We run reception desks for hotels, clinics and bank branches, and we want our own greeting robot: about 200 a year, for our own sites, and every repair comes out of our pocket. It finds its own way, greets people by screen and voice, leads them off at 0.7 m/s and comes back to charge. No arms. I want it white and dressed for the evening, with a shirt front and bow tie. Keep it under 650 mm across, 1,100 mm tall and 40 kg, so it fits a lift with guests and two people can carry it. Someone standing and someone in a wheelchair should both manage the screen.

Floors are hard or short carpet, 10 to 35 °C, with ramps up to 5 degrees. It has to hold still on those with the power off. Plan on 24 V, 55 W on average and six hours between charges. People will shove it and lean on it: 50 N sideways at screen height from any direction mustn't put it over, and the head has to take 200 N. It mustn't drive down a stair, it must stop if it meets a foot, and staff need a stop button. Our charging station is fixed: two contacts 60 mm apart, 132 mm off the floor, with an infrared beacon above them. Site staff should be able to change the battery in ten minutes with hex keys, robot standing.

Building one has to come in under €5,000, with all tooling paid off in the first year. We assemble and test in house. Around us we have the usual suppliers: foundries, moulders, plastics formers, machine shops, sheet-metal and extrusion people, printing bureaus, spring makers, painters, board and cable houses. Tell me early if something can't be met.

---

## What a lobby does to it

I plan on 38 kg, so 373 N, with the centre of mass about 252 mm up; 2 kg of it is ballast. The cases that decide sizes:

- **Shove:** 50 N at 845 mm, the screen's middle.
- **Ramp:** 373 × sin 5° = 33 N, plus about 10 N of rolling drag: 43 N of pull.
- **Lean:** 200 N on the head.
- **Energy:** 55 W × 6 h = 330 Wh.

## Standing firm on a round foot

A round foot lets the robot turn on the spot among people. I choose 560 mm.

| Layout | Result |
|---|---|
| Two drive wheels ahead, one caster behind | It turns about its axle, not its middle: with the axle 100 mm ahead, a 560 mm foot sweeps a circle of 760 mm among the guests. Loses. |
| Drive wheels in the middle, four casters, all rigid | Tyres hang clear of the floor at the foot of a ramp. Fails. |
| The same, with sprung drives | Tyres keep their grip. Forward, trailing casters touch only 138 mm ahead: 61 N, but 45 N once a 3° lean and a 5° ramp take 13 and 22 mm off the lever. Fails narrowly. |
| The same, plus a pair of anti-tip wheels at each end | Support reaches 230 mm: with the same lean and ramp, 373 × 0.195 / 0.85 = 86 N. Chosen. |

The casters can't move out to do this job, because they need room to swivel. The anti-tip wheels don't swivel. They run 3 mm above the floor, so they don't scrub in a turn. The weakest direction is now diagonal, over the line from anti-tip wheel to tyre, 164 mm out. There the tyre, 80 mm outside the casters, first sinks 7 mm onto its bump stop. That is a lean of about 5°, which takes 22 mm off: 373 × 0.142 / 0.85 = 62 N. A 5° ramp takes off another 22 mm: 373 × 0.12 / 0.85 = 53 N.

Without ballast, 36 kg with its centre 265 mm up would stand only 353 × 0.118 / 0.85 = 49 N there, too little. So a steel plate of 190 × 134 × 10 mm, 2 kg, is screwed under the middle of the base, 18 mm above the floor.

## Tyres that stay down on ramps

Each drive slides on two 12 mm rods in ball bushes, 7 mm up and 9 mm down.

- Crest, casters trailing: 138 × 182 / 320 × 0.0875 = 6.9 mm.
- Foot, where the anti-tip wheels climb first: (230 × 0.087 − 3) × 182 / 412 = 7.5 mm.

Two springs of 0.8 N/mm, pressed from 49 to 24 mm, give 40 N. With the drive's own 35 N or so, each tyre carries 75 N. Drooped 7.5 mm it still carries 63 N, so the climb asks for friction of 43 / 126 = 0.34. Ballast rests on the casters and adds only to the pull, so it is kept to 2 kg.

| At each wheel | Needed | Available |
|---|---|---|
| Climbing | 43 × 0.079 / 2 = 1.7 N m | 0.191 × 25 × 0.85 = 4 N m |
| Holding, power off | 1.3 N m | 0.16 × 25 = 4 N m, spring-applied brake |
| Speed | 85 rpm for 0.7 m/s | 120 rpm, 0.99 m/s |
| Gearhead bearings | 61 to 86 N over the travel, more once on the bump stop | 300 N |

Gearhead, motor, brake and encoder are 144 mm long in line. Two sets fit back to back between wheels on a 400 mm track, with 44 mm between their tails.

## Seeing feet, stairs and table tops

A laser scanner on the head would miss luggage and feet. I put it in an open slot above the base, scanning at about 196 mm over the front half circle. The rear half of the slot is closed, which gives the leads a way up. Slim posts carry the body across the slot; the nearer pair each hide 12 / 111 rad, about 6°.

The slot's roof is ABS under an aluminium floor, 7 mm above the scanner. Warmed by 15 K, a 476 mm span outgrows the floor by 0.48 mm and could sag √(3 × 476 × 0.48 / 8) = 9 mm. Two extra screws beside the scanner stop that.

Three floor sensors meet the floor about 440 mm or more ahead of the front casters. A stop from 0.7 m/s at 0.8 m/s² takes 0.31 m; from 0.99 m/s it would take 0.61 m, so cruising stays at 0.7. Two more look behind, where speed is held to 0.3 m/s. A range sensor in the shirt watches for table tops.

The skirt is the bumper. It slides back 3 mm against two normally closed switches, so a broken lead also stops the drives. At 0.8 m/s² a foot would still be pushed 0.31 m, so a touch, or a missing floor, makes the drives brake as hard as the tyres grip. With friction of 0.5 that is 150 × 0.5 / 38 = 2 m/s²: 0.12 m from 0.7 m/s, or 0.22 m down a 5° ramp, where 33 N pull the other way. Anything that the scanner sees within 0.6 m ahead slows the robot to 0.2 m/s, which takes 0.28 m. A touch then pushes a foot 10 mm, or 18 mm down the ramp, and 2 mm more for each 10 ms that the stop takes to act.

The skirt can't slide forward, so a push from behind doesn't reach the switches. A pressure-sensitive edge on its back, 30 to 60 mm up, stops the drives instead. It stands 280 mm out; the charge contacts reach 287 mm and are pressed home at 282 mm, so they touch first. From 0.3 m/s the robot runs on 0.3² / (2 × 2) = 0.023 m, or 0.3² / (2 × 1.1) = 0.041 m when it backs down a 5° ramp, and 3 mm more for each 10 ms that the stop takes to act.

## A suit over a frame

A load-bearing shell would save parts, but one cracked panel would then mean a rebuild. So four slotted aluminium uprights carry shelf, top plate and the chest's electronics, and the front and rear bodies each hang on four screws.

The body narrows at the waist, so a one-piece shell couldn't leave its tool. It splits at the sides. At 200 a year, injection moulds this large wouldn't pay off in the first year, and hand-laid glass fibre costs too much labour. Vacuum forming in 3 mm ABS suits the number; its price is still to be quoted. Small curved trim is printed in nylon, with no tools at all.

The screen leans back 38°, which aims it at a standing adult's eyes about a metre away. At 845 mm it is also within a seated person's reach.

| Pieces | Material | Process | What it asks of the shape |
|---|---|---|---|
| Shells, shirt, hood, skirt, base ring, hatch | ABS | vacuum formed, routed, painted | draft, even wall, holes drilled in a jig |
| Ribs, ducts, bow tie, face frame, shoulder trim | PA12 | nylon powder printing | curved backs that fit the shells |
| Base plate, ballast, motor brackets, caster seats, angles | mild steel S235 | laser cut, bent | 3 or 4 mm sheet, 10 mm for the flat ballast |
| Deck, body floor, shelf, top plate | aluminium 6061-T6 | laser cut | flat, 3 mm |
| Battery tray, strap, sensor brackets, slot wall | aluminium 5052-H32 | laser cut, bent | an alloy that bends well, 2 mm |
| Uprights | aluminium 6063-T6 | sawn profile | tapped ends |
| Slot posts | free-cutting steel 11SMnPb30 | turned | matched length |
| Wheel hubs; rims | steel C45; aluminium 6061-T6 | turned | hub flange and wheel pilot in one chucking |
| Tyres | natural rubber | moulded onto the rim | grooves to key into |

Bought: gearmotors, brakes, casters, anti-tip wheels, rods and bushes, scanner, sensors, rear edge, computers, screen, speakers, fan and battery.

## Power and leads

A 24 V, 15 Ah pack would last 360 / 55 = 6.5 h when new, but fall short with age. So it has 18 Ah, 432 Wh: 7.9 h when new, and 432 × 0.8 / 55 = 6.3 h when worn to 80%. Its 42 cells of 3 Ah, 18.5 mm thick and 65 mm tall, stand nine by five on 167 × 93 mm, inside a case of 190 × 100 × 76 mm. The stop button on the back drops the motor relay and both brakes; the computers stay on. The charge path bypasses the main switch, so a robot that is switched off still charges.

One trunk rises behind the scanner to the chest, and leads to the head clip to the uprights. Drive leads have a free, level span for the suspension. The rear body's sensors and power parts hang on two keyed plugs behind the hatch.

## Building and mending

The base is built first: anti-tip blocks, ballast, casters, rods, drives, skirt and its rear edge. The deck goes on and presses the springs down. Then come ring, body floor, uprights, tray, shelf and top plate, then the front and rear bodies. The battery goes in last.

To change it, staff undo six hatch screws and two on a bar, then unplug the pack and pull it out by its handle. For a wheel, the robot is raised and the skirt comes off first, by eight screws and the plug of its rear edge; four more then let the wheel out sideways and down.

## Check against the brief

| Target | Verdict |
|---|---|
| Under 650 mm across, 1,100 mm tall | Met: 560 mm, 567 over the charge contacts; 950 mm |
| Under 40 kg | 38 kg estimated, with the ballast but without leads, adhesive and paint, which also draw on the 2 kg left; to be weighed. Carrying by two people is missed, for want of handles: two must be fixed to the frame, above the centre of mass, and reached through the body. Their place, the openings in the shells and their share of the 2 kg left have to be worked out |
| 0.7 m/s | Met; 0.99 m/s available |
| 5° ramps | Foot met straight on: 7.5 of 9 mm. The crest takes 6.9 of 7 mm with the casters trailing, too thin to call met; to be tested, as are slanting approaches |
| Holding with power off | Met: 4 N m against 1.3; with friction of 0.5 the tyres grip with 75 N against 33 |
| 24 V, 55 W, six hours | Met with a new pack: 7.9 h. The 6.3 h of one worn to 80% is thin, and has to be measured at 10 °C |
| 50 N shove | Calculated at the weakest angle: 62 N on the level, 53 N on a 5° ramp; to be tested |
| 200 N on the head | To be tested |
| Stairs | To be tested: of the 0.44 m seen, the hard stop takes 0.12 m, or 0.22 m down a ramp, which leaves at least 0.3 s for sensing; dark floors too |
| Stops at a foot | From ahead, a touch on the skirt alone, between 25 and 110 mm up, stops the drives: by calculation it runs on 10 mm where the scanner has slowed it, but 0.12 m if a foot steps in late, at 0.7 m/s. From behind, the edge stops them and it runs on 23 mm; down a 5° ramp all three distances grow 1.8 times. Both are to be tested, with boots too |
| Stop button | Met: on the back, 715 mm up; cuts the motors and drops both brakes |
| Charging station | Met: contacts 60 apart, 132 high. Homing on the beacon, by a receiver 190 mm up, is to be tested |
| Screen, standing and seated | Reach met: glass 772 to 906 mm up, within the ADA's 380 to 1,220; reading to be tested |
| 10 to 35 °C | To be tested |
| Battery in ten minutes | Eight screws; to be timed |
| €5,000, tooling paid in a year | Not costed; formed shells, flat plates and printed trim serve it. Parts, labour and tooling over 200 robots have to be priced |
| White, in evening dress | Met: white body, grey shirt front, black bow tie |
| Short carpet | To be tested: drag, and the 3 mm under the anti-tip wheels |
| Finding its way, greeting by voice | Devices drawn; software to be tested |

Weak spots that stay open:

- A sideways push of 26 to 31 N already lifts a caster, so the robot rocks before it resists. The buyer has yet to say if that will do.
- On the point of toppling sideways, one tyre would carry all 373 N, above its gearhead's 300 N. It needs a gearhead rated for that.
- The brakes release for pushing only while the main switch is on and the pack has charge. A dead robot calls for brakes with a hand release.
- Clearance is 16 mm under the anti-tip blocks, and door sills are untried. Their heights must be asked of the buyer.
- The rear edge stands only 1 mm proud of the shell above it, so a flat, upright thing behind may not set it off. One that meets the charge contacts won't, as they stand 2 mm further out even when pressed home. The contacts need more travel, so that the edge can stand out past them.
- Ahead, the base ring overhangs the skirt by 1.5 mm, and the switches open only after 1 mm, so a flat, upright thing doesn't trip them. The skirt has to stand more than 2.5 mm further out.

None of these changes is in the model yet, nor are the two handles, which are needed before release too.

design.py (build123d, millimetres) builds the pieces and their assembly, and ends with product, the parts list, where each made piece names the folder of its shop programs. Its other words: bodies: what moves as one, the first standing still; joins: how the copies of a body hold; joints: a tree, each at 0 in the pose drawn; stops: copies that meet at the end of a range; couples: gears, screws, belts and cables; followers: pushed along until they touch; rolls: how it runs on the floor; springs: their two ends; cables: drawn only; order: each copy with the way it comes from, and how far; show: about six seconds of the product at work; along: threaded on before the wire is fixed; carries: the load of its use; yearly: how many are made in a year; spec: the ratings, loads, sizes and flows of such a product; drives: what moves each axis; unit: two parts of one bought reducer or screw. Part 1 of 4:

FILE: design.py
"""Reception and guide robot. The front is -y, its left side +x, and the origin lies on the floor under the middle of the axle."""

import functools
import math

from build123d import *


# Body rows: height, half width, depth to the front, depth to the back
ROWS = [(80, 279, 279, 279), (150, 278, 278, 278), (215, 274, 276, 274), (330, 255, 273, 258), (420, 236, 270, 244), (500, 228, 267, 238), (600, 230, 262, 238),
        (700, 234, 252, 241), (780, 233, 231, 238), (850, 213, 188, 216), (900, 166, 141, 172), (935, 101, 85, 106), (953, 0, 0, 0)]
WALL, SEAM, BOND, PAINT_T = 3, 0.6, 0.2, 0.12
SHIRT_OUT = WALL + BOND  # the shirt and hood lap under the jacket
SHIRT_IN = SHIRT_OUT + WALL
LAP_PLAY, LEDGE_PLAY = 1, 0.6  # the rear shell slides dry over the hood, and its ledge under it
SKIRT_Z, RING_Z, SLOT_Z, HEM_Z, HOOD_Z = 25, 110, 170, 215, 845
SKIRT_R, SKIRT_FOOT_R, SKIRT_ROUND, SKIRT_OPEN_R, SKIRT_TAB_R = 278, 264, 10, 236, 13
RING_R, RING_TOP_R, RING_ROUND, RING_LIP_R = 279.5, 276.5, 7, 266
# Half outlines seen from the front: x, z and corner radius
LAPEL = [(80, 320, 79), (80, 585, 150), (166, 770, 250), (188, 1000)]
TIE = [(0, 698, 24), (60, 648, 22), (95, 708, 60), (94, 746, 17), (0, 736, 300)]
COLLAR_Z, SHIRT_Z, SHIRT_HALF, HATCH_FOOT_Y = 890, 308, 182, 212.5
HATCH_WAY, HATCH = [(86, 252, 42), (86, 630, 42)], [(108, 230, 64), (108, 652, 64)]  # it opens the battery bay and the shelf
VENT, VENT_ZS = (110, 5), range(420, 481, 12)
TIE_PROUD, TIE_PEGS, PEG_D = 1, [(-55, 705), (55, 705)], 10
GRILLE_Y, GRILLE_Z, GRILLE_D, GRILLE_PITCH = -36, 266, 3, 8
GRILLE_ROWS = [(210, 16), (196, 14), (182, 11), (168, 8), (154, 6)]  # radius, holes to each side of the middle one
RIB_HALF, RIB_HIGH, RIB_IN, RIB_BOSS, RIB_END, RIB_MOUTH, RIB_SEAT = 120, 20, 12, 22, 30, 6, 6
CAMERA_TILT, CAMERA_PROUD, CAMERA_TUBE, CAMERA_WAY = 35, 1.5, (19, 18), (30, 711)  # the lens looks up at the face of whoever stands at the screen

# Face
FACE_AT, FACE_LEAN = (0, -205, 845), 38
GLASS_HALF, GLASS_SIDE, GLASS_BROW, GLASS_CHIN, GLASS_T = 115, 72, 78, 93, 2
FRAME_RIM, FRAME_TOP, FRAME_WALL, FACE_PEG_D, FACE_BOSS_D = 6, GLASS_T + 0.1, 2, 3, 11
FRAME_ROWS = [(FRAME_TOP, 0), (27, 2), (52, 8), (77, 18)]  # depth behind the glass, and how far the frame flares into the shirt there
DISPLAY = (192, 122, 6)  # 8 inch panel
FACE_CABLE_Z, FACE_CABLE_D = 815, 30  # passes the display's plugs
MIC_Z, MIC_D, MIC_PORT_R, MIC_SCREW_R, MIC_HIGH = 930, 80, 18, 34, 13.1
MIC_GASKET = (2, 8, 4)  # foam, squeezed by a quarter

# Shoulder lights, measured out from the middle plane
SHOULDER_Z, SHOULDER_SEAT, BOSS_BACK, BOSS_FLOOR, BOSS_TOP, LIGHT_TOP, CAP_TOP = 682, 221, 237, 239.5, 241.5, 249, 258
BOSS_FOOT_R, BOSS_R, LIGHT_R, LIGHT_TOP_R, LIGHT_IN_R, CAP_R, HOOK_R = 86, 75, 67, 61, 54, 57, 20
BOSS_LEGS, LEG_D = [(x, y) for x in (-27, 27) for y in (-27, 27)], 8
LEG_WAY_D, CAP_RIM, PRY_NOTCH = 12, 2.4, (10, 1.2)
RING_BOARD_R, RING_BOARD_IN_R, RING_SOCKET, LIGHT_CABLE_Y = 52, 24, (0, 30), -11

# Drive, measured out from the middle plane
WHEEL_R, WHEEL_W, TRACK, RIM_R = 79, 40, 400, 69
WHEEL_X = (TRACK - WHEEL_W) / 2
FLANGE, FLANGE_PCD, SHAFT_D, KEY_W, KEY_L = 80, 94, 12, 4, 20  # 80 mm gearhead face, DIN 6885 key
BRACKET_X, BRACKET_T, BRACKET_HALF, BRACKET_TIP_HALF, BRACKET_FOOT, BRACKET_HIGH = 170, 4, 78, 43, 48, 97
GEAR_X, GEAR_L, MOTOR_L, BRAKE_L, ENCODER_L, PILOT_D, PILOT_L, SHAFT_L, FLANGE_T = BRACKET_X - BRACKET_T, 46, 50, 30, 18, 42, 7, 35, 8
MOTOR_X = GEAR_X - GEAR_L
BRAKE_X = MOTOR_X - MOTOR_L
ENCODER_X = BRAKE_X - BRAKE_L
BRAKE_D, ROTOR_FLAT = 56, 3.5
HUB_X, HUB_L, WEB_X, WEB_T, WHEEL_PCD, KEY_X, END_WASHER_D = GEAR_X + PILOT_L, 29, 192, 6, 38, GEAR_X + 21, 22
ENCODER_SCREWS = [(-23, 0), (23, 0)]
# Turned outlines: radius, length
HUB_OUT = [(12, 0), (12.5, 0.5), (12.5, 11), (24.5, 11), (25, 11.5), (25, WEB_X - HUB_X), (11.98, WEB_X - HUB_X), (11.98, HUB_L - 0.5), (11.5, HUB_L)]
RIM_IN_R, RIM_BORE, RIM_WINDOWS = 63, 24, (46, 6, 24)
RIM_LAND, RIM_GROOVES, RIM_GROOVE_R = 3, [(8, 14), (26, 32)], RIM_R - 2  # the bare lands centre the rim in the tyre's mould, and the rubber keys into the grooves

# Chassis
PLATE_T, SHEET_T, LINER_T, BOARD_T, STANDOFF = 3, 2, 2, 1.6, 10
BASE_Z, DECK_Z, FLOOR_Z, SHELF_Z, TOP_Z = SKIRT_Z + WALL, 165, 218, 390, 757
BASE_TOP, DECK_TOP, FLOOR_TOP, SHELF_TOP, TOP_TOP = (z + PLATE_T for z in (BASE_Z, DECK_Z, FLOOR_Z, SHELF_Z, TOP_Z))
BASE_R, DECK_R, SLOT_HALF, FLOOR_WINDOW, FLOOR_WINDOW_Y = 253, 258, 269, (170, 120, 20), 90
PILLAR_D, POST_D, PROFILE, TAP_DEEP, DRILL_DEEP = 16, 12, 20, 16, 20
POST_L, UPRIGHT_L = FLOOR_Z - DECK_TOP, TOP_Z - FLOOR_TOP
PROFILE_SIDE = [(10, -9), (10, -3.1), (8.2, -3.1), (8.2, -5.5), (6.6, -5.5), (4.2, -3.1), (4.2, 3.1), (6.6, 5.5), (8.2, 5.5), (8.2, 3.1), (10, 3.1), (10, 9)]  # 20 x 20, slot 6
SHELF = [(130, -135, 15), (212, -55, 15), (212, 55, 15), (175, 135, 15), (110, 205, 15)]
TOP_PLATE, TOP_WINDOW = [(104, -187, 6), (219, -45, 6), (219, 45, 6), (104, 187, 6)], (170, 250, 30)
ANGLE_W, ANGLE_LEG, ANGLE_T, ANGLE_FOOT_HOLES, ANGLE_TAPPED, ANGLE_PLAIN, ANGLE_PLAIN_D = 20, 32, 4, (13, 25), 14, 24, 6
FRONT_ANGLE_X, REAR_ANGLE_X, LOWER_ANGLE_Y, UPPER_ANGLE_Y = 55, 90, 235, 187  # the front screws are reached from behind, beside the battery and over the top plate
TRUNK, SENSOR_WAY, POWER_WAY, WAY_D = (150, 108), (5, 118), (0, 200), 38
LEAD_NOTCH, LEAD_NOTCH_W = (-60, 232), 22  # open to the back, so that the rear shell takes its sensor leads with it
SPEAKER_X, SPEAKER_UP, SPEAKER_PITCH, FAN_Y, FAN_UP, FAN_PITCH = 208, 50, 62, 203, 57, 50  # 3 inch speaker, 60 mm fan
STAND_FEET = [(-16, -25), (-16, 25)]
SPEAKER_DEEP, DUCT, DUCT_WALL, SEAL_W, SEAL_T, SEAL_FITTED = 45, (120, 74, 25), 2, 9, 5, 3.7  # a duct and a foam seal lead each boxed speaker to its grille
LIDAR_Y, LIDAR_R, LIDAR_BASE, LIDAR_HIGH = -55, 38, 18, 41
CLIP_W, CLIP_WAY, CLIP_ZS = 19, (16, 14), (580, 625)

# Battery bay: the pack slides out through the hatch, and its fuse and the rear shell's plugs face the hatch above it
BATTERY, BATTERY_Y, BATTERY_Z, BATTERY_PLAY, BATTERY_PLUG_UP, HANDLE = (100, 190, 76), 50, 256, 1, 60, (84, 28, 36)  # handle: width, reach, height
TRAY_Y, TRAY_IN, TRAY_OUT, TRAY_HALF, STRAP_W = 35, 118, 140, 76, 100
STOP_ANGLE_X, BAR_ANGLE_X, BAR = 30, 63, (146, 20)
PAD_T, PAD_FITTED = 5, 3.5  # foam, squeezed by 30 %
BAR_Y = BATTERY_Y + BATTERY[1] / 2 + PAD_FITTED
BAY_Y, BAY_DOWN, BAY_HALF, PLUG_NOSE, PLUG_L = 150, 26, 62, (2, 9), 36
BAY_PARTS = {"Sensor socket": (16, 1, 16, -42), "Battery fuse": (16, 1, 42, 0), "Power socket": (22, 1, 20, 42)}  # thread, pitch, length behind the bezel, x

# Four rigid casters carry the body, and each drive is sprung on two guide rods
CASTER_X, CASTER_Y, CASTER_HIGH, CASTER_R, TRAIL, CASTER_PLATE, CASTER_PLATE_T, CASTER_PITCH, CASTER_WELL_R = 120, 160, 70, 25, 22, 70, 2.5, 54, 55
SEAT_IN, SEAT_OUT, SEAT_HALF, SEAT_SCREW_X, SEAT_PILLAR = 58, 88, 38, 78, (45, 0)
SEAT_TOP = CASTER_HIGH + PLATE_T
PILLAR_L, ROD_L = DECK_Z - SEAT_TOP, DECK_Z - BASE_TOP
ROD_X, ROD_Y, ROD_D = 142, 60, 12
BUSH_D, BUSH_L, BUSH_FLANGE, BUSH_FLANGE_T, BUSH_PCD = 21, 57, 32, 6, 32  # LMK12L
BUMP, DROOP = 7, 9  # the crest and the foot of a 5 degree ramp ask 6.9 and 7.5
BUMP_STOP, DROOP_STOP = (25, 25, 6, 10), (11.5, 20)  # diameter, height, stud and its length; the bore that grips the rod, and diameter
BRACKET_TOP = DECK_Z - BUMP - BUMP_STOP[1]
BUSH_TOP = BRACKET_TOP + BUSH_FLANGE_T
DROOP_STOP_L = BUSH_TOP - BUSH_L - DROOP - BASE_TOP
SPRING_D, SPRING_WIRE, SPRING_FREE = 20, 1.2, 49  # two springs and the drive's own weight put 75 N on each tyre
SPRING_SEAT, SPRING_SEAT_BORE = [(11, 0), (11, 2), (8.5, 2), (8.5, 5), (7.8, 7)], 12.5
SPRING_L = DECK_Z - BUSH_TOP - SPRING_SEAT[1][1]

# A pair of anti-tip wheels at each end runs just clear of the floor, close inside the skirt
TIP_X, TIP_Y, TIP_R, TIP_W, TIP_GAP = 40, 230, 19, 12, 2
TIP_STUD_D, TIP_STUD_L, TIP_COLLAR_D, TIP_TAP_DEEP = 6, 12, 10, 14
TIP_HALF, TIP_BLOCK_YS, TIP_BLOCK_T, TIP_SCREW = TIP_X - TIP_W / 2 - TIP_GAP, (-10, 30), 12, (22, 20)
TIP_PIN, TIP_PIN_D, TIP_PIN_L, TIP_PIN_PLAY = (11, 24), 4, 14, 0.4
TIP_Z = BASE_Z - TIP_BLOCK_T / 2
BALLAST = (190, 134, 10)  # under the middle of the base plate

# The skirt is the bumper: it hangs on eight sleeves in slots, and slides back against two sprung switches
BUMPER_TRAVEL, SKIRT_PLAY, HANGER_D, HANGER_FLANGE = 3, 0.4, 8, (18, 1.5)
HANGER_NECK, SKIRT_SLOT = WALL + SKIRT_PLAY, (HANGER_D + BUMPER_TRAVEL, HANGER_D + 1)
HANGER_L = HANGER_NECK + HANGER_FLANGE[1]
HANGER = [(HANGER_FLANGE[0] / 2, 0), (HANGER_FLANGE[0] / 2, HANGER_FLANGE[1]), (HANGER_D / 2, HANGER_FLANGE[1]), (HANGER_D / 2, HANGER_L - 0.3), (HANGER_D / 2 - 0.3, HANGER_L)]
SWITCH_X, SWITCH_Y, SWITCH_UP, SWITCH_HALF = 16, -248, 24, 32
SWITCH_D, SWITCH_BARREL, SWITCH_CASE, PLUNGER_D, PLUNGER_TIP = 12, (-9, 8), (16, 20, 24), 6, 17.4
# A pressure-sensitive edge on the skirt's back stays inside the pressed dock contacts; its stem passes the skirt and takes the lead's plug
EDGE_R, EDGE_ZS, EDGE_BACK, EDGE_STEM, EDGE_STEM_D = 280, (30, 60), 70, (10, 262, 45), 8

# Dock contacts
CONTACT_X, CONTACT_Y, CONTACT_Z, CONTACT_TRAVEL, SOLDER_CUP = 30, 234, 132, 5, (2.5, 4)  # pressed home, the tips still stand behind the shells
HOLDER_FOOT, CONTACT_WAY_D, CLIP_GROOVE = 7, 18, (6, 0.75)  # DIN 6799 groove
CONTACT = [(3.5, 0), (4, 0.5), (4, 26), (7, 26), (7, 51), (5, 53)]
CONTACT_CLIP, CONTACT_SPRING, HOLDER_SCREW_YS = 5.25, (11.5, 0.8, 10, 16, 22), (-42, -27)  # spring: outside, wire, seat, fitted and free length

# Bought electronics: place, case, and each socket's side and distance from the middle
UNITS = {
    "Motor driver": ((0, -80, BASE_TOP), (84, 66, 32), {"supply": ("top", 32), "bus": ("top", 19), "motor 1": ("top", 6), "encoder 1": ("top", -7), "encoder 2": ("top", -20), "motor 2": ("top", -33),
                                                           "enable": ("back", 20)}),
    "Converter": ((0, -147, BASE_TOP), (56, 56, 24), {"lead": ("top", -20)}),
    "Navigation computer": ((-75, 88, DECK_TOP), (116, 100, 36), {"supply": ("back", 45), "host": ("back", 30), "lan": ("back", 12), "lidar": ("left", -35), "range": ("left", -20)}),
    "Interaction computer": ((0, -72, SHELF_TOP), (120, 100, 36), {"supply": ("back", 45), "gpio": ("back", 20), "lan": ("back", -25), "audio": ("right", 35),
                                                                   "display": ("front", -25), "camera": ("front", 25), "mic": ("front", -45)}),
    "Router": ((-48, 85, SHELF_TOP), (64, 52, 24), {"supply": ("back", 20), "trunk": ("back", 0), "lan": ("back", -20)}),
    "Amplifier": ((-112, 22, SHELF_TOP), (56, 60, 20), {"supply": ("top", 20), "audio": ("top", 7), "speaker 1": ("top", -6), "speaker 2": ("top", -19)}),
}
EAR, SOCKET = 10, (10, 7, 4)
# Own boards: place, size, and where each keyed socket stands
BOARDS = {
    "Power board": ((0, 106, BASE_Z + STANDOFF), (80, 124), {"battery": (-22, 50), "motors": (22, 50), "charger": (-31, -33), "dock": (-17, -33), "converter": (-12, -54), "navigation": (8, -54),
                                                            "trunk": (23, -54), "stop": (33, 18), "release": (33, 1), "brake 1": (33, -14), "brake 2": (33, -25), "enable": (-31, -45), "control": (14, -30),
                                                            "pack": (-33, 45)}),
    "Controller board": ((70, 85, DECK_Z + STANDOFF), (90, 90), {"control": (24, 23), "bus": (3, 23), "host": (-20, 23), "sonar 1": (-26, -23), "sonar 2": (-11, -23), "floor 1": (3, -23),
                                                                "floor 2": (15.5, -23), "floor 3": (28, -23), "floor 4": (10, -37), "floor 5": (25, -37), "sonar 3": (22, 37), "sonar 4": (2, 37), "dock": (-20, 37),
                                                                "bumper 1": (-20, -37), "bumper 2": (-6, -37), "edge": (-36, 12)}),
    "Chest board": ((48, 57, SHELF_Z + STANDOFF), (84, 64), {"trunk": (25, 24), "fan": (10, 25), "router": (-2, 25), "amplifier": (-14, 25), "lamp": (-26, 25), "computer": (2, -24),
                                                            "gpio": (-20, -25), "ring 1": (26, -25), "ring 2": (15, -25), "presence": (31, 0)}),
}
# Panel parts: thread, pitch, length behind the bezel, x, z
SHIRT_PARTS = {"Range sensor": (8, 0.75, 18, 0, 455), "Status lamp": (8, 0.75, 18, 0, 433), "Presence sensor": (16, 1, 22, 0, 396), "Camera": (12, 1, 30, 0, 715)}
BACK_PARTS = {"Stop button": (22, 1, 45, 0, 715), "Main switch": (22, 1, 32, 175, 350), "Fuse holder": (16, 1, 42, 175, 310), "Charge socket": (16, 1, 20, 175, 270),
              "Release button": (16, 1, 30, 65, 715), "Dock receiver": (16, 1, 20, 0, 190)}
FLOOR_SENSOR, NUT_T, PANEL_PLAY = (12, 1, 30), 3, 0.3
# Three floor sensors look down through the slot's roof and meet the floor 440 or more ahead of the front casters and 150 outside the tyres
EYE_R, EYE_UP, EYE_DIP, EYE_TURNS, EYE_HALF, EYE_FOOT, EYE_WINDOW = 170, 20, 25, (0, 33, -33), 20, 26, (46, 11)
# Two more stand on the deck, look out through the rear shell and meet the floor 360 behind the rear casters and 130 outside the tyres
REAR_EYE_R, REAR_EYE_TURNS, REAR_EYE_WAY_D = 248, (-33, 33), 16
SONAR_X, SONAR_Z, SONAR_D, SONAR_L, SLEEVE_D = 20, 135, 16, 28, 18
REAR_SONAR = (100, 190)

CLEAR = {3: 3.4, 4: 4.5, 5: 5.5, 6: 6.6}
CLINCH = {4: (5.4, 7.9, 2), 5: (6.4, 8.7, 2)}  # hole, body, height
WASHER = (2.15, 6, 1.6)  # DIN 7349 M4, thick enough to bridge a slot or a wide hole
REAR_WASHER = (2.15, 7.5, 1.5)  # DIN 522 M4: a screw at 1.2 N m presses the nylon rib with 10 MPa
UP, DOWN, FRONT, BACK = (0, 0, 1), (0, 0, -1), (0, -1, 0), (0, 1, 0)


def pair(*points):
    return [(side * x, y) for x, y in points for side in (1, -1)]


def four(x, y):
    return pair((x, -y), (x, y))


def round_about(r, angles):
    return [(r * math.cos(math.radians(a)), r * math.sin(math.radians(a))) for a in angles]


def facing(point, way):
    return Plane(point, z_dir=way).location


def level(points, z, way=UP):
    return [facing((x, y, z), way) for x, y in points]


def plan_of(places):
    return [(p.position.X, p.position.Y) for p in places]


def above(stands, feet, t=0):
    return [stand * Pos(x, y, t) for stand in stands for x, y in feet]


def under(stands, feet, t=PLATE_T):
    """Screws that come through a plate into the feet of bent angles, or nuts under it."""
    return [stand * facing((x, y, -t), DOWN) for stand in stands for x, y in feet]


# Hole patterns
FLIP, HERE = Rot(180, 0, 0), [Location()]
CASTER_SPOTS = four(CASTER_X, CASTER_Y)
CASTER_SEATS = [Plane((x, y, BASE_TOP), (-math.copysign(y, x), math.copysign(x, y), 0), UP).location for x, y in CASTER_SPOTS]  # each lies along the rim
UPRIGHTS = pair((110, -90), (110, 155))  # each has a post and a pillar or guide rod under it, set aside by the room for their screws
PILLARS = plan_of(above(CASTER_SEATS, [SEAT_PILLAR]))
POSTS = pair((215, -55), (110, -70), (110, 175))
FLANGE_HOLES = round_about(FLANGE_PCD / 2, range(45, 360, 90))
WHEEL_HOLES = round_about(WHEEL_PCD / 2, range(45, 360, 90))
BRAKE_SCREWS = round_about(23, (30, 150, 270))
CASTER_HOLES = four(CASTER_PITCH / 2, CASTER_PITCH / 2)
BUSH_SEATS, BUMP_SEAT = [(ROD_X - BRACKET_X, y) for y in (ROD_Y, -ROD_Y)], [(ROD_X - BRACKET_X, 0)]
BUSH_HOLES = round_about(BUSH_PCD / 2, range(45, 360, 90))
SEAT_FEET = four(SEAT_SCREW_X, 14)
SEAT_SCREWS = plan_of(above(CASTER_SEATS, SEAT_FEET))
SKIRT_SCREWS = four(60, 238) + four(220, 90)
BALLAST_SCREWS = four(80, 55)
SKIRT_SLOTS = [(x, y - BUMPER_TRAVEL / 2) for x, y in SKIRT_SCREWS]
STRAP_FEET, TRAY_FEET = four(66, 35), four(131, 55)
EYE_FEET = [(-17, -13), (-17, 13)]
RING_BLOCK_ANGLES, RING_SCREW_R = (-22, -65, -115, -158), 248
RING_SCREWS = round_about(RING_SCREW_R, RING_BLOCK_ANGLES)
LINER_SCREWS = pair((238, -25), (90, -225), (LIDAR_R + 2, LIDAR_Y))  # the inner pair keeps the warm liner off the lidar's head
WALL_SCREWS = [(-150, 14), (60, 14), (150, 14), (-60, 14)]
LIDAR_HOLES = four(20, 20)
MIC_SCREWS, MIC_PORTS = round_about(MIC_SCREW_R, (90, 210, 330)), round_about(MIC_PORT_R, range(30, 360, 60))
SIDES = [Rot(0, 0, 0), Rot(0, 0, 180)]
AXLES = [side * Plane((0, 0, WHEEL_R), (0, 1, 0), (1, 0, 0)).location for side in SIDES]
SHOULDERS = [side * Plane((0, 0, SHOULDER_Z), (0, 1, 0), (1, 0, 0)).location for side in SIDES]
FACE = Pos(FACE_AT) * Rot(90 - FACE_LEAN, 0, 0)
CASTERS = [Pos(x, y, 0) for x, y in CASTER_SPOTS]
TIP_BLOCKS = [side * Pos(0, -TIP_Y, TIP_Z) for side in SIDES]
TIP_ENDS = [facing((hand * TIP_HALF, 0, 0), (hand, 0, 0)) for hand in (1, -1)]
TRAY, PACK = Pos(0, TRAY_Y, FLOOR_TOP) * Rot(0, 0, 90), Pos(0, BATTERY_Y, BATTERY_Z)
TRAY_SCREWS = plan_of(above([TRAY], TRAY_FEET))
CONTACTS = [facing((x, y, CONTACT_Z), BACK) for x, y in pair((CONTACT_X, CONTACT_Y))]
HOLDER_SCREWS = [(x, CONTACT_Y + y) for x in (CONTACT_X, -CONTACT_X) for y in HOLDER_SCREW_YS]
# Bent angles have their corner at the origin, the foot toward -x and the leg up.
MOTOR_BRACKETS = [side * Pos(BRACKET_X, 0, BRACKET_TOP) * FLIP for side in SIDES]
RODS = plan_of(above(MOTOR_BRACKETS, BUSH_SEATS))
LOWER_ANGLES = [Pos(x, y, FLOOR_TOP) * Rot(0, 0, math.copysign(90, y)) for x, y in pair((FRONT_ANGLE_X, -LOWER_ANGLE_Y), (REAR_ANGLE_X, LOWER_ANGLE_Y))]
UPPER_ANGLES = [Pos(x, y, TOP_TOP) * Rot(0, 0, math.copysign(90, y)) for x, y in pair((FRONT_ANGLE_X, -UPPER_ANGLE_Y), (REAR_ANGLE_X, UPPER_ANGLE_Y))]
SHELF_ANGLES = [Pos(x - math.copysign(PROFILE / 2, x), y, SHELF_Z) * Rot(180, 0, 0 if x > 0 else 180) for x, y in UPRIGHTS]
SPEAKER_STANDS = [side * Pos(SPEAKER_X, 0, SHELF_TOP) for side in SIDES]
FAN_STAND = Pos(0, FAN_Y, SHELF_TOP) * Rot(0, 0, 90)
EYE_STANDS = [Rot(0, 0, turn - 90) * Pos(EYE_R, 0, FLOOR_TOP) for turn in EYE_TURNS]
REAR_EYE_STANDS = [Rot(0, 0, turn + 90) * Pos(REAR_EYE_R, 0, DECK_TOP) for turn in REAR_EYE_TURNS]
EYE = Rot(0, EYE_DIP, 0) * facing((0, 0, EYE_UP), (1, 0, 0))
SHOULDER_STANDS = [side * Pos(SHOULDER_SEAT, 0, TOP_Z) * Rot(180, 0, 0) for side in SIDES]
BATTERY_ANGLES = [Pos(x, y, BATTERY_Z) * Rot(0, 0, 90) for x, y in pair((STOP_ANGLE_X, BATTERY_Y - BATTERY[1] / 2), (BAR_ANGLE_X, BAR_Y))]
BAY_STAND = Pos(0, BAY_Y, SHELF_Z) * Rot(0, 0, 90) * FLIP
SWITCH_STAND = Pos(0, SWITCH_Y, BASE_TOP) * Rot(0, 0, -90)
TIP_RELIEFS = plan_of(above([TIP_BLOCKS[0].inverse() * SWITCH_STAND], EYE_FEET))  # room for the tips of the switch bracket's screws
ANGLE_FEET = [(-x, 0) for x in ANGLE_FOOT_HOLES]


def on_leg(up, points=((0, 0),), out=0):
    return [Plane((out, y, up + z), (0, 1, 0), (1, 0, 0)).location for y, z in points]


def bay_hole(name):
    return on_leg(BAY_DOWN, [(BAY_PARTS[name][3], 0)])[0]


def unit_screws(z):
    return [(x + side * (size[0] + EAR) / 2, y) for (x, y, high), size, _ in UNITS.values() if high == z for side in (1, -1)]


def board_holes(name):
    w, d = BOARDS[name][1]
    return four(w / 2 - 5, d / 2 - 5)


def standoffs(name):
    return [(BOARDS[name][0][0] + x, BOARDS[name][0][1] + y) for x, y in board_holes(name)]


# ---------------------------------------------------------------- sketches and features


def outline(points):
    """A face through corners (x, y) or (x, y, radius)."""
    marks, edges = [], []
    for a, p, b in zip(points[-1:] + points[:-1], points, points[1:] + points[:1]):
        c, r = Vector(*p[:2]), p[2] if len(p) > 2 else 0
        u, v = (Vector(*a[:2]) - c).normalized(), (Vector(*b[:2]) - c).normalized()
        half = math.radians(u.get_angle(v)) / 2
        marks.append([c + u * (r / math.tan(half)), c + (u + v).normalized() * (r / math.sin(half) - r), c + v * (r / math.tan(half))] if r else [c])
    for m, n in zip(marks, marks[1:] + marks[:1]):
        edges += [Edge.make_three_point_arc(*m)] if len(m) > 1 else []
        edges += [Edge.make_line(m[-1], n[0])] if (m[-1] - n[0]).length > 1e-6 else []
    face = Face(Wire(edges))
    return face if face.normal_at().Z > 0 else -face


def both(half):
    return half + [(-p[0], *p[1:]) for p in half[::-1] if p[0]]


def turned(profile, mode=Mode.ADD):
    revolve(Plane.XZ * outline(profile), Axis.Z, mode=mode)


def bosses(places, d, z0, z1, mode=Mode.ADD):
    with Locations(*places), Locations((0, 0, (z0 + z1) / 2)):
        Cylinder(d / 2, abs(z1 - z0), mode=mode)


def holes(places, d, z0=-1, z1=PLATE_T + 1):
    bosses(places, d, z0, z1, Mode.SUBTRACT)


def eye_windows():
    """Where the floor sensors' beams pass the roof of the slot."""
    ahead = EYE.position.X + (EYE.position.Z + (PLATE_T + LINER_T) / 2) / math.tan(math.radians(EYE_DIP))
    long, wide = (size / 2 for size in EYE_WINDOW)
    window = outline(both([(long, -wide, wide), (long, wide, wide)]))
    extrude([stand * Pos(ahead, 0, -FLOOR_TOP) * window for stand in EYE_STANDS], PLATE_T, dir=UP, mode=Mode.SUBTRACT)


def block(xs, ys, zs, mode=Mode.ADD):
    with Locations([tuple(sum(span) / 2 for span in (xs, ys, zs))]):
        Box(*(abs(b - a) for a, b in (xs, ys, zs)), mode=mode)


def slab(w, d, r, z0, z1, at=(0, 0), mode=Mode.ADD):
    extrude(Pos(*at, z0) * outline(both([(w / 2, -d / 2, r), (w / 2, d / 2, r)])), z1 - z0, dir=UP, mode=mode)


def hexagon(flats, z0, z1, mode=Mode.ADD):
    extrude(Pos(0, 0, z0) * outline(round_about(flats / math.sqrt(3), range(0, 360, 60))), z1 - z0, dir=UP, mode=mode)


def across(section, y0, y1, mode=Mode.ADD):
    """A section in x and z, extruded along y."""
    extrude(Pos(0, y0, 0) * (Plane.XZ * outline(section)), y1 - y0, dir=BACK, mode=mode)


def angle_section(foot, leg, t):
    return [(-foot, 0), (0, 0, 2 * t), (0, leg), (-t, leg), (-t, t, t), (-foot, t)]


def hat_section(inside, outside, high, t):
    return both([(inside, high, t), (inside, 0, 2 * t), (outside, 0), (outside, t), (inside + t, t, t), (inside + t, high + t, 2 * t)])


def bent_angle(part, foot, leg, half, t, corner=4):
    across(angle_section(foot, leg, t), -half, half)
    fillet(part.edges().filter_by(Axis.X).group_by(Axis.Z)[-1] + part.edges().filter_by(Axis.Z).group_by(Axis.X)[0], corner)


CENTRE = [(0, 0)]

# ---------------------------------------------------------------- the body's skin


@functools.cache
def meridians():
    """The side, front and back outlines, on one parameter from below the hem to the crown."""
    run = [0]
    for a, b in zip(ROWS, ROWS[1:]):
        run.append(run[-1] + math.hypot(b[0] - a[0], b[1] - a[1]))
    return [Edge.make_spline([Vector(r[k], r[0]) for r in ROWS], [Vector(0, run[-1]), Vector(-run[-1] * ROWS[-2][k] / ROWS[-2][1], 0)],
                             parameters=[s / run[-1] for s in run], scale=False).geom_adaptor() for k in (1, 2, 3)]


def skin_point(t, turn):
    side, front, back = (m.Value(t) for m in meridians())
    s = math.sin(turn)
    return Vector(side.X() * math.cos(turn), s * (front.X() + back.X()) / 2 + s * s * (back.X() - front.X()) / 2, side.Y())


def skin_normal(t, turn, e=1e-4):
    return (skin_point(t, turn + e) - skin_point(t, turn - e)).cross(skin_point(t + e, turn) - skin_point(t - e, turn)).normalized()


def collar(t, turn):
    """1 under the rear shell's collar, fading to 0 at the front and at the crown."""
    shares = [min(max(s, 0), 1) for s in (2 * math.sin(turn) + 0.5, (MIC_Z - skin_point(t, turn).Z) / (MIC_Z - COLLAR_Z))]
    return math.prod(s * s * (3 - 2 * s) for s in shares)


@functools.cache
def skin(inset=0, start=0, eased=0, sections=30, points=24):
    """The whole body as a solid, smaller all round by the inset, and eased further under the collar."""
    wires = []
    for i in range(sections):
        t = 0.988 * i / (sections - 1)
        ring = [skin_point(t, a) - skin_normal(t, a) * (inset + (eased and eased * collar(t, a))) for a in (math.radians(start) + k * math.tau / points for k in range(points))]
        if i in (0, sections - 1):
            ring = [Vector(p.X, p.Y, ring[0].Z) for p in ring]
        wires.append(Wire([Edge.make_spline(ring, periodic=True, parameters=list(range(points + 1)))]))
    return Solid.make_loft(wires)


def solve(rising, low, high):
    for _ in range(36):
        middle = (low + high) / 2
        low, high = (middle, high) if rising(middle) < 0 else (low, middle)
    return low


def spot(x, z, side):
    """The skin's parameters at x and z, on the front (-1) or the back (1)."""
    t = solve(lambda t: skin_point(t, 0).Z - z, 0, 1)
    return t, side * math.acos(x / skin_point(t, 0).X)


def flank_spot(y, z, side):
    t = spot(0, z, 1)[0]
    turn = solve(lambda a: skin_point(t, a).Y - y, -math.pi / 2, math.pi / 2)
    return t, turn if side > 0 else math.pi - turn


def on_skin(at, inset=0, rim=0, rests=max):
    """A place square to the skin. A flat rim of that radius rests on the hollow side (max) or on the round side (min)."""
    point, normal = skin_point(*at), skin_normal(*at)
    steps = [skin_point(at[0] + dt, at[1] + da) - point for dt, da in ((0.002, 0), (0, 0.01))]
    sag = rests(-s.dot(normal) / s.length**2 for s in steps) * rim**2
    return facing(point - normal * (inset + sag), normal)


def grille(side):
    arcs = [(GRILLE_Y + r * math.sin(k * GRILLE_PITCH / r), GRILLE_Z + r * math.cos(k * GRILLE_PITCH / r)) for r, count in GRILLE_ROWS for k in range(-count, count + 1)]
    return [on_skin(flank_spot(y, z, hand)) for hand in (1, -1) for y, z in arcs if side * y > 0]


def through_flanks(points):
    return [facing(skin_point(*flank_spot(y, SHOULDER_Z + z, hand)), (hand, 0, 0)) for hand in (1, -1) for y, z in points]


HATCH_SPOTS = [spot(x, z, 1) for x, z in pair((97, 320), (97, 450), (97, 580))]
FACE_PEGS = [facing(on_skin(spot(x, z, -1), SHIRT_OUT).position, Plane(FACE).z_dir) for x, z in pair((106, 795))]
FACE_SPOTS = [spot(x, z, -1) for x, z in pair((103, 820), (95, 880))]
CAMERA = facing(on_skin(spot(*SHIRT_PARTS["Camera"][3:], -1), -TIE_PROUD - CAMERA_PROUD).position, Vector(FRONT).rotate(Axis.X, -CAMERA_TILT))
REAR_SONARS = [on_skin(spot(x, z, 1)) for x, z in pair(REAR_SONAR)]
REAR_EYE_WAYS = [on_skin(spot(p.X, p.Z, 1)) for p in ((stand * EYE * Pos(0, 0, 20)).position for stand in REAR_EYE_STANDS)]
RING_SLOPE = (RING_R - RING_TOP_R) / (SLOT_Z - RING_Z)
SONARS = [Rot(0, 0, side * math.degrees(math.asin(SONAR_X / RING_R))) * facing((0, (SONAR_Z - RING_Z) * RING_SLOPE - RING_R, SONAR_Z), (0, -1, RING_SLOPE)) for side in (1, -1)]
# Holes that are drilled in a jig after forming: places and diameter
JIG_HOLES = {
    "Front shell": [(grille(-1), GRILLE_D), (through_flanks(BOSS_LEGS[:2]), LEG_WAY_D), (through_flanks([(LIGHT_CABLE_Y, 0)]), 9)],
    "Rear shell": [(grille(1), GRILLE_D), (through_flanks(BOSS_LEGS[2:]), LEG_WAY_D), ([on_skin(s) for s in HATCH_SPOTS], 5.6), (REAR_SONARS, SLEEVE_D),
                   ([facing(skin_point(*spot(x, z, 1)), BACK) for x, z in pair((CONTACT_X, CONTACT_Z))], CONTACT_WAY_D), (REAR_EYE_WAYS, REAR_EYE_WAY_D),
                   *(([on_skin(spot(x, z, 1))], d + PANEL_PLAY) for d, _, _, x, z in BACK_PARTS.values())],
    "Shirt front": [(FACE_PEGS, FACE_PEG_D + 1), ([on_skin(spot(0, FACE_CABLE_Z, -1), SHIRT_OUT)], FACE_CABLE_D),
                    ([facing(skin_point(*spot(x, z, -1)) + Vector(0, SHIRT_OUT, 0), FRONT) for x, z in TIE_PEGS], PEG_D + 0.5),
                    ([facing(on_skin(spot(0, CAMERA_WAY[1], -1), SHIRT_OUT).position, FRONT)], CAMERA_WAY[0]), ([on_skin(s, SHIRT_OUT) for s in FACE_SPOTS[:2]], CLEAR[4]),
                    *(([on_skin(spot(x, z, -1), SHIRT_OUT)], d + PANEL_PLAY) for name, (d, _, _, x, z) in SHIRT_PARTS.items() if name != "Camera")],
    "Hood": [(level(MIC_PORTS, ROWS[-1][0] - SHIRT_OUT), 3), ([on_skin(s, SHIRT_OUT) for s in FACE_SPOTS[2:]], CLEAR[4])],
    "Hatch": [([on_skin(s, -WALL) for s in HATCH_SPOTS], CLEAR[4])],
    "Base ring": [(SONARS, SLEEVE_D)],
}
JIG_REACH = (-9, 6)
SCREW_PORTS, PORT_D = pair((REAR_ANGLE_X, FLOOR_TOP + ANGLE_TAPPED), (REAR_ANGLE_X, TOP_TOP + ANGLE_TAPPED)), 16


def jig_holes(name):
    low, high = JIG_REACH
    add([Solid.make_cylinder(d / 2, high - low, Plane(p * Pos(0, 0, low))) for places, d in JIG_HOLES[name] for p in places], mode=Mode.SUBTRACT)


# ---------------------------------------------------------------- shells and trim

FAR = 400


def make_front_shell():
    with BuildPart() as p:
        add(skin())
        block((-FAR, FAR), (-FAR, -SEAM / 2), (HEM_Z, 1000), Mode.INTERSECT)
        add(skin(WALL), mode=Mode.SUBTRACT)
        across(both(LAPEL), -FAR, 1, Mode.SUBTRACT)
        jig_holes("Front shell")
    return p.part


def make_rear_shell():
    with BuildPart() as p:
        add(skin())
        block((-FAR, FAR), (SEAM / 2, FAR), (RING_Z, COLLAR_Z), Mode.INTERSECT)  # the side seam lets each half leave its tool
        add(skin(WALL), mode=Mode.SUBTRACT)
        across(both(HATCH_WAY), 0, FAR, Mode.SUBTRACT)
        holes([facing((x, 0, z), BACK) for x, z in SCREW_PORTS], PORT_D, 0, FAR)
        jig_holes("Rear shell")
    return p.part


def make_shirt_front():
    with BuildPart() as p:
        block((-SHIRT_HALF, SHIRT_HALF), (-FAR, -20), (SHIRT_Z, HOOD_Z - SEAM / 2))  # shirt and hood are drawn on two tools
        add(skin(SHIRT_OUT), mode=Mode.INTERSECT)
        add(skin(SHIRT_IN), mode=Mode.SUBTRACT)
        jig_holes("Shirt front")
    return p.part


def make_hood():
    with BuildPart() as p:
        add(skin(SHIRT_OUT, eased=LAP_PLAY))
        block((-FAR, FAR), (-FAR, FAR), (HOOD_Z, 1000), Mode.INTERSECT)
        add(skin(SHIRT_IN, eased=LAP_PLAY), mode=Mode.SUBTRACT)
        jig_holes("Hood")
    return p.part


def make_hatch():
    with BuildPart() as p:
        across(both(HATCH), HATCH_FOOT_Y, FAR)
        with BuildSketch(Plane.XZ), Locations([(0, z) for z in VENT_ZS]):
            SlotOverall(*VENT)
        extrude(amount=-FAR, mode=Mode.SUBTRACT)
        add(skin(-WALL - BOND / 2), mode=Mode.INTERSECT)
        add(skin(-BOND / 2), mode=Mode.SUBTRACT)
        jig_holes("Hatch")
    return p.part


def ring_profile(inset, bottom):
    return [(0, bottom), (RING_R - inset + (RING_Z - bottom) * RING_SLOPE, bottom), (RING_TOP_R - inset + inset * RING_SLOPE, SLOT_Z - inset, RING_ROUND - inset), (0, SLOT_Z - inset)]


def make_base_ring():
    with BuildPart() as p:
        turned(ring_profile(0, RING_Z))
        turned(ring_profile(WALL, RING_Z), Mode.SUBTRACT)
        holes(CENTRE, 2 * RING_LIP_R, RING_Z, SLOT_Z)
        block((-FAR, FAR), (-SEAM / 2, FAR), (0, FAR), Mode.SUBTRACT)
        jig_holes("Base ring")
    return p.part


def skirt_profile(inset, top):
    slope = (SKIRT_R - SKIRT_FOOT_R) / (RING_Z - SKIRT_Z)
    radius = lambda z: SKIRT_FOOT_R + (z - SKIRT_Z) * slope - inset * math.hypot(1, slope)
    return [(0, SKIRT_Z + inset), (radius(SKIRT_Z + inset), SKIRT_Z + inset, SKIRT_ROUND - inset), (radius(top), top), (0, top)]


def skirt_opening():
    with BuildSketch() as s:
        Circle(SKIRT_OPEN_R)
        with Locations(CASTER_SPOTS):
            Circle(CASTER_WELL_R)
        with Locations(SKIRT_SLOTS):
            Circle(SKIRT_TAB_R, mode=Mode.SUBTRACT)
        fillet([v for v in s.vertices() if abs(math.hypot(v.X, v.Y) - SKIRT_OPEN_R) < 1e-3 and abs(v.Y) > 1], 6)
        RectangleRounded(2 * (TIP_X + TIP_GAP) + TIP_W, 2 * (TIP_Y + TIP_R + TIP_GAP + BUMPER_TRAVEL), 6)  # clears the anti-tip wheels
    return s.face()


def skirt_slots():
    with BuildSketch() as s, Locations(SKIRT_SLOTS):
        SlotOverall(*SKIRT_SLOT, rotation=90)
    return s.faces()


def make_skirt():
    openings = [skirt_opening(), *skirt_slots()]
    with BuildPart() as p:
        turned(skirt_profile(0, RING_Z - SEAM))
        turned(skirt_profile(WALL, RING_Z), Mode.SUBTRACT)
        extrude(openings, RING_Z, dir=UP, mode=Mode.SUBTRACT)
        holes([facing(EDGE_STEM, BACK)], EDGE_STEM_D + 1, -1, 20)
    return p.part


def make_rear_edge():
    """Bonded round the skirt's back, it feels a foot behind the robot."""
    slope = (SKIRT_R - SKIRT_FOOT_R) / (RING_Z - SKIRT_Z)
    low, high = [(SKIRT_FOOT_R + (z - SKIRT_Z) * slope + BOND / 2, z) for z in EDGE_ZS]
    with BuildPart() as p:
        turned([low, (EDGE_R, low[1], 5), (EDGE_R, high[1], 5), high])
        block((-FAR, FAR), (EDGE_BACK, FAR), (0, FAR), Mode.INTERSECT)
        bosses([facing(EDGE_STEM, BACK)], EDGE_STEM_D, 0, 10)
    return p.part


def make_bow_tie():
    with BuildPart() as p:
        across(both(TIE), -FAR, -100)
        add(skin(SHIRT_OUT - BOND / 2), mode=Mode.SUBTRACT)
        bosses([facing(skin_point(*spot(x, z, -1)), FRONT) for x, z in TIE_PEGS], PEG_D, -9, 0)
        add(skin(-TIE_PROUD), mode=Mode.INTERSECT)
        bosses([CAMERA], CAMERA_TUBE[0], -CAMERA_TUBE[1], 0)
        add(CAMERA * Solid.make_cone(8, 20, 12), mode=Mode.SUBTRACT)
        holes([CAMERA], SHIRT_PARTS["Camera"][0] + 2 * PANEL_PLAY, -CAMERA_TUBE[1], 0)
    return p.part


def face_outline(grow, depth, flare=0):
    """The glass's outline, larger by grow, at a depth behind its front."""
    x, side = GLASS_HALF + grow + flare, GLASS_SIDE + grow
    rim = Face(Wire([Edge.make_line((x, -side), (x, side)), Edge.make_three_point_arc((x, side), (0, GLASS_BROW + grow + flare / 2), (-x, side)),
                     Edge.make_line((-x, side), (-x, -side)), Edge.make_three_point_arc((-x, -side), (0, -GLASS_CHIN - grow - flare / 8), (x, -side))]))
    return Pos(0, 0, -depth) * rim.fillet_2d(7 + grow + 1.5 * flare, rim.vertices())


def face_wall(inset):
    """The outside (0) or inside (FRAME_WALL) of the face frame, which blends into the shirt."""
    return Solid.make_loft([face_outline(FRAME_RIM - inset, depth + inset, flare).outer_wire() for depth, flare in FRAME_ROWS])


def face_pegs():
    """Two pegs that find their holes in the shirt front"""
    tips = [(FACE.inverse() * peg * Pos(0, 0, -5)).position for peg in FACE_PEGS]
    return [Solid.make_cone(FACE_PEG_D / 2, FACE_PEG_D / 2 + 0.5, -tip.Z - FRAME_TOP - 1, Plane(tip)) for tip in tips]


def make_face_frame():
    """With glass, display and bezel it is one module, held by four screws from inside."""
    seats = [FACE.inverse() * on_skin(s, SHIRT_OUT) for s in FACE_SPOTS]
    room = face_wall(FRAME_WALL).cut(*(Solid.make_cylinder(FACE_BOSS_D / 2, 70, Plane(seat * Pos(0, 0, -WALL))) for seat in seats))
    with BuildPart() as p:
        add(face_wall(0))
        add(room.solids(), mode=Mode.SUBTRACT)
        slab(DISPLAY[0] + 1, DISPLAY[1] + 1, 2, -GLASS_T - DISPLAY[2] - 1, 0, mode=Mode.SUBTRACT)
        add(FACE.inverse() * skin(SHIRT_OUT - BOND / 2), mode=Mode.SUBTRACT)
        add(face_pegs())
        holes(seats, 5, -1, 10)
    return p.part


def make_face_bezel():
    with BuildPart() as p:
        extrude(face_outline(FRAME_RIM, 0), WALL, dir=UP)
        extrude(face_outline(0.4, 0), WALL, dir=UP, mode=Mode.SUBTRACT)
    return p.part


def make_touch_glass():
    with BuildPart() as p:
        extrude(face_outline(0, 0), GLASS_T, dir=DOWN)
    return p.part

def make_display():
    with BuildPart() as p:
        slab(*DISPLAY[:2], 2, -GLASS_T - DISPLAY[2], -GLASS_T)
    return p.part


def make_rib(side, y, z, inset):
    """A band inside a shell, with two bosses that meet the frame's angles. It is bonded in a jig that holds it by them"""
    x = FRONT_ANGLE_X if side < 0 else REAR_ANGLE_X
    seats = [facing((hand * x, side * y, z), (0, side, 0)) for hand in (1, -1)]
    heights = (z - RIB_HIGH / 2, z + RIB_HIGH / 2)
    with BuildPart() as p:
        block((-x - RIB_END, x + RIB_END), (side * 100, side * FAR), heights)
        add(skin(RIB_IN), mode=Mode.SUBTRACT)
        for at in (x, -x):
            if side < 0:
                rib_mouth(at, -y, heights[0], z + ANGLE_LEG - ANGLE_PLAIN)
            else:
                block((at - RIB_BOSS / 2, at + RIB_BOSS / 2), (y, FAR), heights)
        add(skin(inset + BOND), mode=Mode.INTERSECT)
        if side < 0:
            holes(seats, 5, 0, 10)
        else:
            holes(seats, CLEAR[5], 0, RIB_SEAT)
            holes(seats, PORT_D, RIB_SEAT, 60)
    return p.part


def rib_mouth(x, y, low, top):
    """A boss whose flared mouth finds the angle's leg and hangs on it until the screw is in."""
    half = ANGLE_W / 2
    block((x - half - 5, x + half + 5), (y + RIB_MOUTH, -FAR), (low, top + 5))
    loft([Pos(x, y + out, 0) * (Plane.XZ * outline(both([(half + play, low - 1), (half + play, top + play)]))) for out, play in ((0, 0.8), (RIB_MOUTH, 3))], mode=Mode.SUBTRACT)


def make_hem_rib():
    return make_rib(-1, LOWER_ANGLE_Y, FLOOR_TOP + ANGLE_PLAIN, WALL)


def make_chest_rib():
    return make_rib(-1, UPPER_ANGLE_Y, TOP_TOP + ANGLE_PLAIN, SHIRT_IN)


def make_tail_rib():
    return make_rib(1, LOWER_ANGLE_Y, FLOOR_TOP + ANGLE_TAPPED, WALL)


def make_back_rib():
    return make_rib(1, UPPER_ANGLE_Y, TOP_TOP + ANGLE_TAPPED, WALL)


def make_band(side, top, inset):
    with BuildPart() as p:
        block((-RIB_HALF, RIB_HALF), (side * 100, side * FAR), (top - RIB_HIGH, top))
        add(skin(RIB_IN), mode=Mode.SUBTRACT)
        add(skin(inset + BOND / 2), mode=Mode.INTERSECT)
    return p.part


def make_hood_splice():
    """Bonded across the seam of shirt front and hood"""
    return make_band(-1, HOOD_Z + RIB_HIGH / 2, SHIRT_IN)


def make_hood_ledge():
    """Bonded in the rear shell, it slides under the hood's rim on a bevel and carries it when someone leans on it"""
    top = HOOD_Z - LEDGE_PLAY
    band, r = make_band(1, top, WALL + BOND / 2), round(skin_point(*spot(0, top, 1)).Y) - 10
    with BuildPart() as p:
        add(band)
        turned([(0, top - 6), (r - 9, top - 6), (r + 1.5, top + 1), (0, top + 1)], Mode.SUBTRACT)
    return p.part


SEAM_TAB, SEAM_TAB_ZS = (26, 20), (300, 370, 580, 780)


def make_seam_tab():
    with BuildPart() as p:
        slab(*SEAM_TAB, 3, 0, LINER_T)
    return p.part


def make_ring_block():
    with BuildPart() as p:
        block((RING_SCREW_R - 8, FAR), (-12, 12), (DECK_Z - 22, DECK_Z))
        block((0, RING_LIP_R + 2), (-12, 12), (0, DECK_Z - 11), Mode.SUBTRACT)
        turned(ring_profile(WALL + BOND, RING_Z), Mode.INTERSECT)
        holes([(RING_SCREW_R, 0)], 5, DECK_Z - 12, DECK_Z)
    return p.part


def make_microphone_mount():
    with BuildPart() as p:
        bosses(CENTRE, 2 * MIC_SCREW_R + 8, MIC_Z, 1000)
        holes(CENTRE, 2 * MIC_SCREW_R - 8, MIC_Z, 1000)
        add(skin(SHIRT_IN + BOND / 2), mode=Mode.INTERSECT)
        holes(MIC_SCREWS, 2.3, MIC_Z, MIC_Z + 9)
    return p.part


def make_shoulder_boss():
    foot = SHOULDER_SEAT - 10
    with BuildPart() as p:
        turned([(HOOK_R, BOSS_BACK), (BOSS_R - 1, BOSS_BACK), (BOSS_FOOT_R - WALL, foot), (BOSS_FOOT_R, foot), (BOSS_R, BOSS_TOP, 7), (LIGHT_R + 0.3, BOSS_TOP),
                (LIGHT_R + 0.3, BOSS_FLOOR), (HOOK_R + 0.6, BOSS_FLOOR), (HOOK_R, BOSS_FLOOR - 0.6)])
        add(SHOULDERS[0].inverse() * skin(-0.5), mode=Mode.SUBTRACT)
        bosses(BOSS_LEGS, LEG_D, SHOULDER_SEAT, BOSS_BACK)
        holes(BOSS_LEGS, CLEAR[3], foot, BOSS_TOP)
    return p.part


def make_right_shoulder_boss():
    left = make_shoulder_boss()
    with BuildPart() as p:
        add(left)
        mirror(about=Plane.YZ, mode=Mode.REPLACE)
    return p.part


LIGHT_RING = [(LIGHT_R, 0), (LIGHT_R, 4), (LIGHT_TOP_R, LIGHT_TOP - BOSS_FLOOR)]


def make_light_ring():
    with BuildPart() as p:
        turned([*LIGHT_RING, (LIGHT_IN_R, LIGHT_RING[-1][1]), (LIGHT_IN_R, 0)])
    return p.part


def make_shoulder_cap():
    leg, t, catch = HOOK_R - 0.3, 2.2, 0.75
    crest = BOSS_BACK - catch
    with BuildPart() as p:
        turned([(leg - t, CAP_TOP - 2), (leg - t, crest - 1.7), (leg - 0.2, crest - 1.7), (HOOK_R + catch, crest - 0.3), (HOOK_R + catch, crest), (leg, BOSS_BACK + HOOK_R - leg), (leg, CAP_TOP - 2)])
        with PolarLocations(HOOK_R, 3, 30):
            Box(10, 10, 2 * FAR, mode=Mode.INTERSECT)  # three hooks whose 45 degree ramps let go at about 25 N
        with BuildSketch(Plane.XZ):
            with BuildLine():
                TangentArc((0, CAP_TOP), (CAP_R, LIGHT_TOP + CAP_RIM), tangent=(1, 0))
                Polyline((CAP_R, LIGHT_TOP + CAP_RIM), (CAP_R, LIGHT_TOP), (LIGHT_IN_R - 0.3, LIGHT_TOP), (LIGHT_IN_R - 0.3, LIGHT_TOP - 1.5), (LIGHT_IN_R - 0.8, LIGHT_TOP - 2),
                         (LIGHT_IN_R - 2.5, LIGHT_TOP - 2), (LIGHT_IN_R - 2.5, LIGHT_TOP + 0.5))
                TangentArc((0, CAP_TOP - 2.5), (LIGHT_IN_R - 2.5, LIGHT_TOP + 0.5), tangent=(1, 0))
                Line((0, CAP_TOP - 2.5), (0, CAP_TOP))
            make_face()
        revolve(axis=Axis.Z)
        block((-PRY_NOTCH[0] / 2, PRY_NOTCH[0] / 2), (-CAP_R - 1, 5 - CAP_R), (LIGHT_TOP - 3, LIGHT_TOP + PRY_NOTCH[1]), Mode.SUBTRACT)
    return p.part


def make_lower_liner():
    with BuildPart() as p:
        bosses(CENTRE, 2 * RING_LIP_R - 1, 0, LINER_T)
        block((-FAR, FAR), (-0.3, FAR), (0, LINER_T), Mode.SUBTRACT)
        holes([(0, LIDAR_Y)], 2 * LIDAR_R + 2)
        holes([(x, y) for x, y in POSTS + PILLARS + RODS if y < 0], POST_D + 1)
        holes(RING_SCREWS, CLEAR[4])
    return p.part


def make_upper_liner():
    with BuildPart() as p:
        bosses(CENTRE, 2 * SLOT_HALF, 0, LINER_T)
        block((-FAR, FAR), (-0.3, FAR), (0, LINER_T), Mode.SUBTRACT)
        holes(POSTS[:4] + UPRIGHTS[:2], POST_D + 1)
        holes(plan_of(under(LOWER_ANGLES[:2], ANGLE_FEET)) + [(x, y) for x, y in TRAY_SCREWS if y < 0], 9)
        eye_windows()
        holes(LINER_SCREWS, CLEAR[3])
        holes(plan_of(above(EYE_STANDS, EYE_FEET, 0)), CLEAR[4])
    return p.part


def make_slot_wall():
    with BuildPart() as p:
        bent_angle(p, 22, POST_L - 0.5, SLOT_HALF, SHEET_T, 2)
        holes([(-y, x) for x, y in WALL_SCREWS], CLEAR[3])
        holes(on_leg(15), 12, -SHEET_T, 0)
    return p.part


# ---------------------------------------------------------------- frame


def make_base_plate():
    with BuildPart() as p:
        with BuildSketch():
            Circle(BASE_R)
            with Locations(pair((BASE_R, 0))):
                RectangleRounded(2 * (BASE_R - WHEEL_X + 6), 144, 6, mode=Mode.SUBTRACT)  # open, so that the wheel comes out sideways
                RectangleRounded(2 * (BASE_R - MOTOR_X + FLANGE_T + 4), 2 * BRACKET_TIP_HALF + 4, 6, mode=Mode.SUBTRACT)  # the gearhead dips into it
            with Locations(CASTER_SPOTS):
                Circle(CASTER_WELL_R, mode=Mode.SUBTRACT)
            with Locations([Rot(0, 0, math.degrees(math.atan2(y, x))) * Pos(BASE_R, 0) for x, y in CASTER_SPOTS]):
                Rectangle(60, 76, mode=Mode.SUBTRACT)
            with Locations(four(TIP_X, BASE_R)):
                RectangleRounded(TIP_W + 2 * TIP_GAP, 2 * (BASE_R - TIP_Y + TIP_R + TIP_GAP), 4, mode=Mode.SUBTRACT)
        extrude(amount=PLATE_T)
        holes(RODS, CLEAR[6])
        holes(plan_of(above(TIP_BLOCKS, pair(TIP_SCREW))), CLEAR[5])
        holes(plan_of(above(TIP_BLOCKS, pair(TIP_PIN))), TIP_PIN_D + TIP_PIN_PLAY)
        holes(SEAT_SCREWS, CLINCH[5][0])
        holes(BALLAST_SCREWS, CLEAR[5])
        holes(SKIRT_SCREWS, CLINCH[4][0])
        holes(unit_screws(BASE_TOP) + plan_of(above([SWITCH_STAND], EYE_FEET)), 3)
        holes(standoffs("Power board"), 4.2)
    return p.part


def make_deck():
    with BuildPart() as p:
        with BuildSketch():
            Circle(DECK_R)
            with Locations(pair((DECK_R, 0))):
                RectangleRounded(2 * (DECK_R - WHEEL_X + 6), 62, 6, mode=Mode.SUBTRACT)
        extrude(amount=PLATE_T)
        holes(PILLARS + RODS + POSTS, CLEAR[6])
        holes(HOLDER_SCREWS, CLINCH[4][0])
        holes(RING_SCREWS, CLEAR[4])
        holes([(x, y + LIDAR_Y) for x, y in LIDAR_HOLES], CLEAR[3])
        holes(unit_screws(DECK_TOP) + WALL_SCREWS + plan_of(above(REAR_EYE_STANDS, EYE_FEET)), 3)
        holes(standoffs("Controller board"), 4.2)
        holes([TRUNK, SENSOR_WAY, POWER_WAY], WAY_D)
    return p.part


def make_body_floor():
    with BuildPart() as p:
        bosses(CENTRE, 2 * DECK_R, 0, PLATE_T)
        slab(*FLOOR_WINDOW, 0, PLATE_T, (0, FLOOR_WINDOW_Y), Mode.SUBTRACT)
        slab(LEAD_NOTCH_W, 2 * (DECK_R - LEAD_NOTCH[1]) + LEAD_NOTCH_W, 8, 0, PLATE_T, (LEAD_NOTCH[0], DECK_R), Mode.SUBTRACT)
        holes(TRAY_SCREWS, CLINCH[4][0])
        holes(POSTS + UPRIGHTS, CLEAR[6])
        holes(plan_of(under(LOWER_ANGLES, ANGLE_FEET)), CLEAR[4])
        eye_windows()
        holes([(x, y) for x, y in unit_screws(DECK_TOP) + standoffs("Controller board") if abs(x) > 90], 10)  # ways for a driver
        holes(LINER_SCREWS + plan_of(above(EYE_STANDS, EYE_FEET, 0)), 3)
        holes([TRUNK, POWER_WAY], WAY_D)
    return p.part
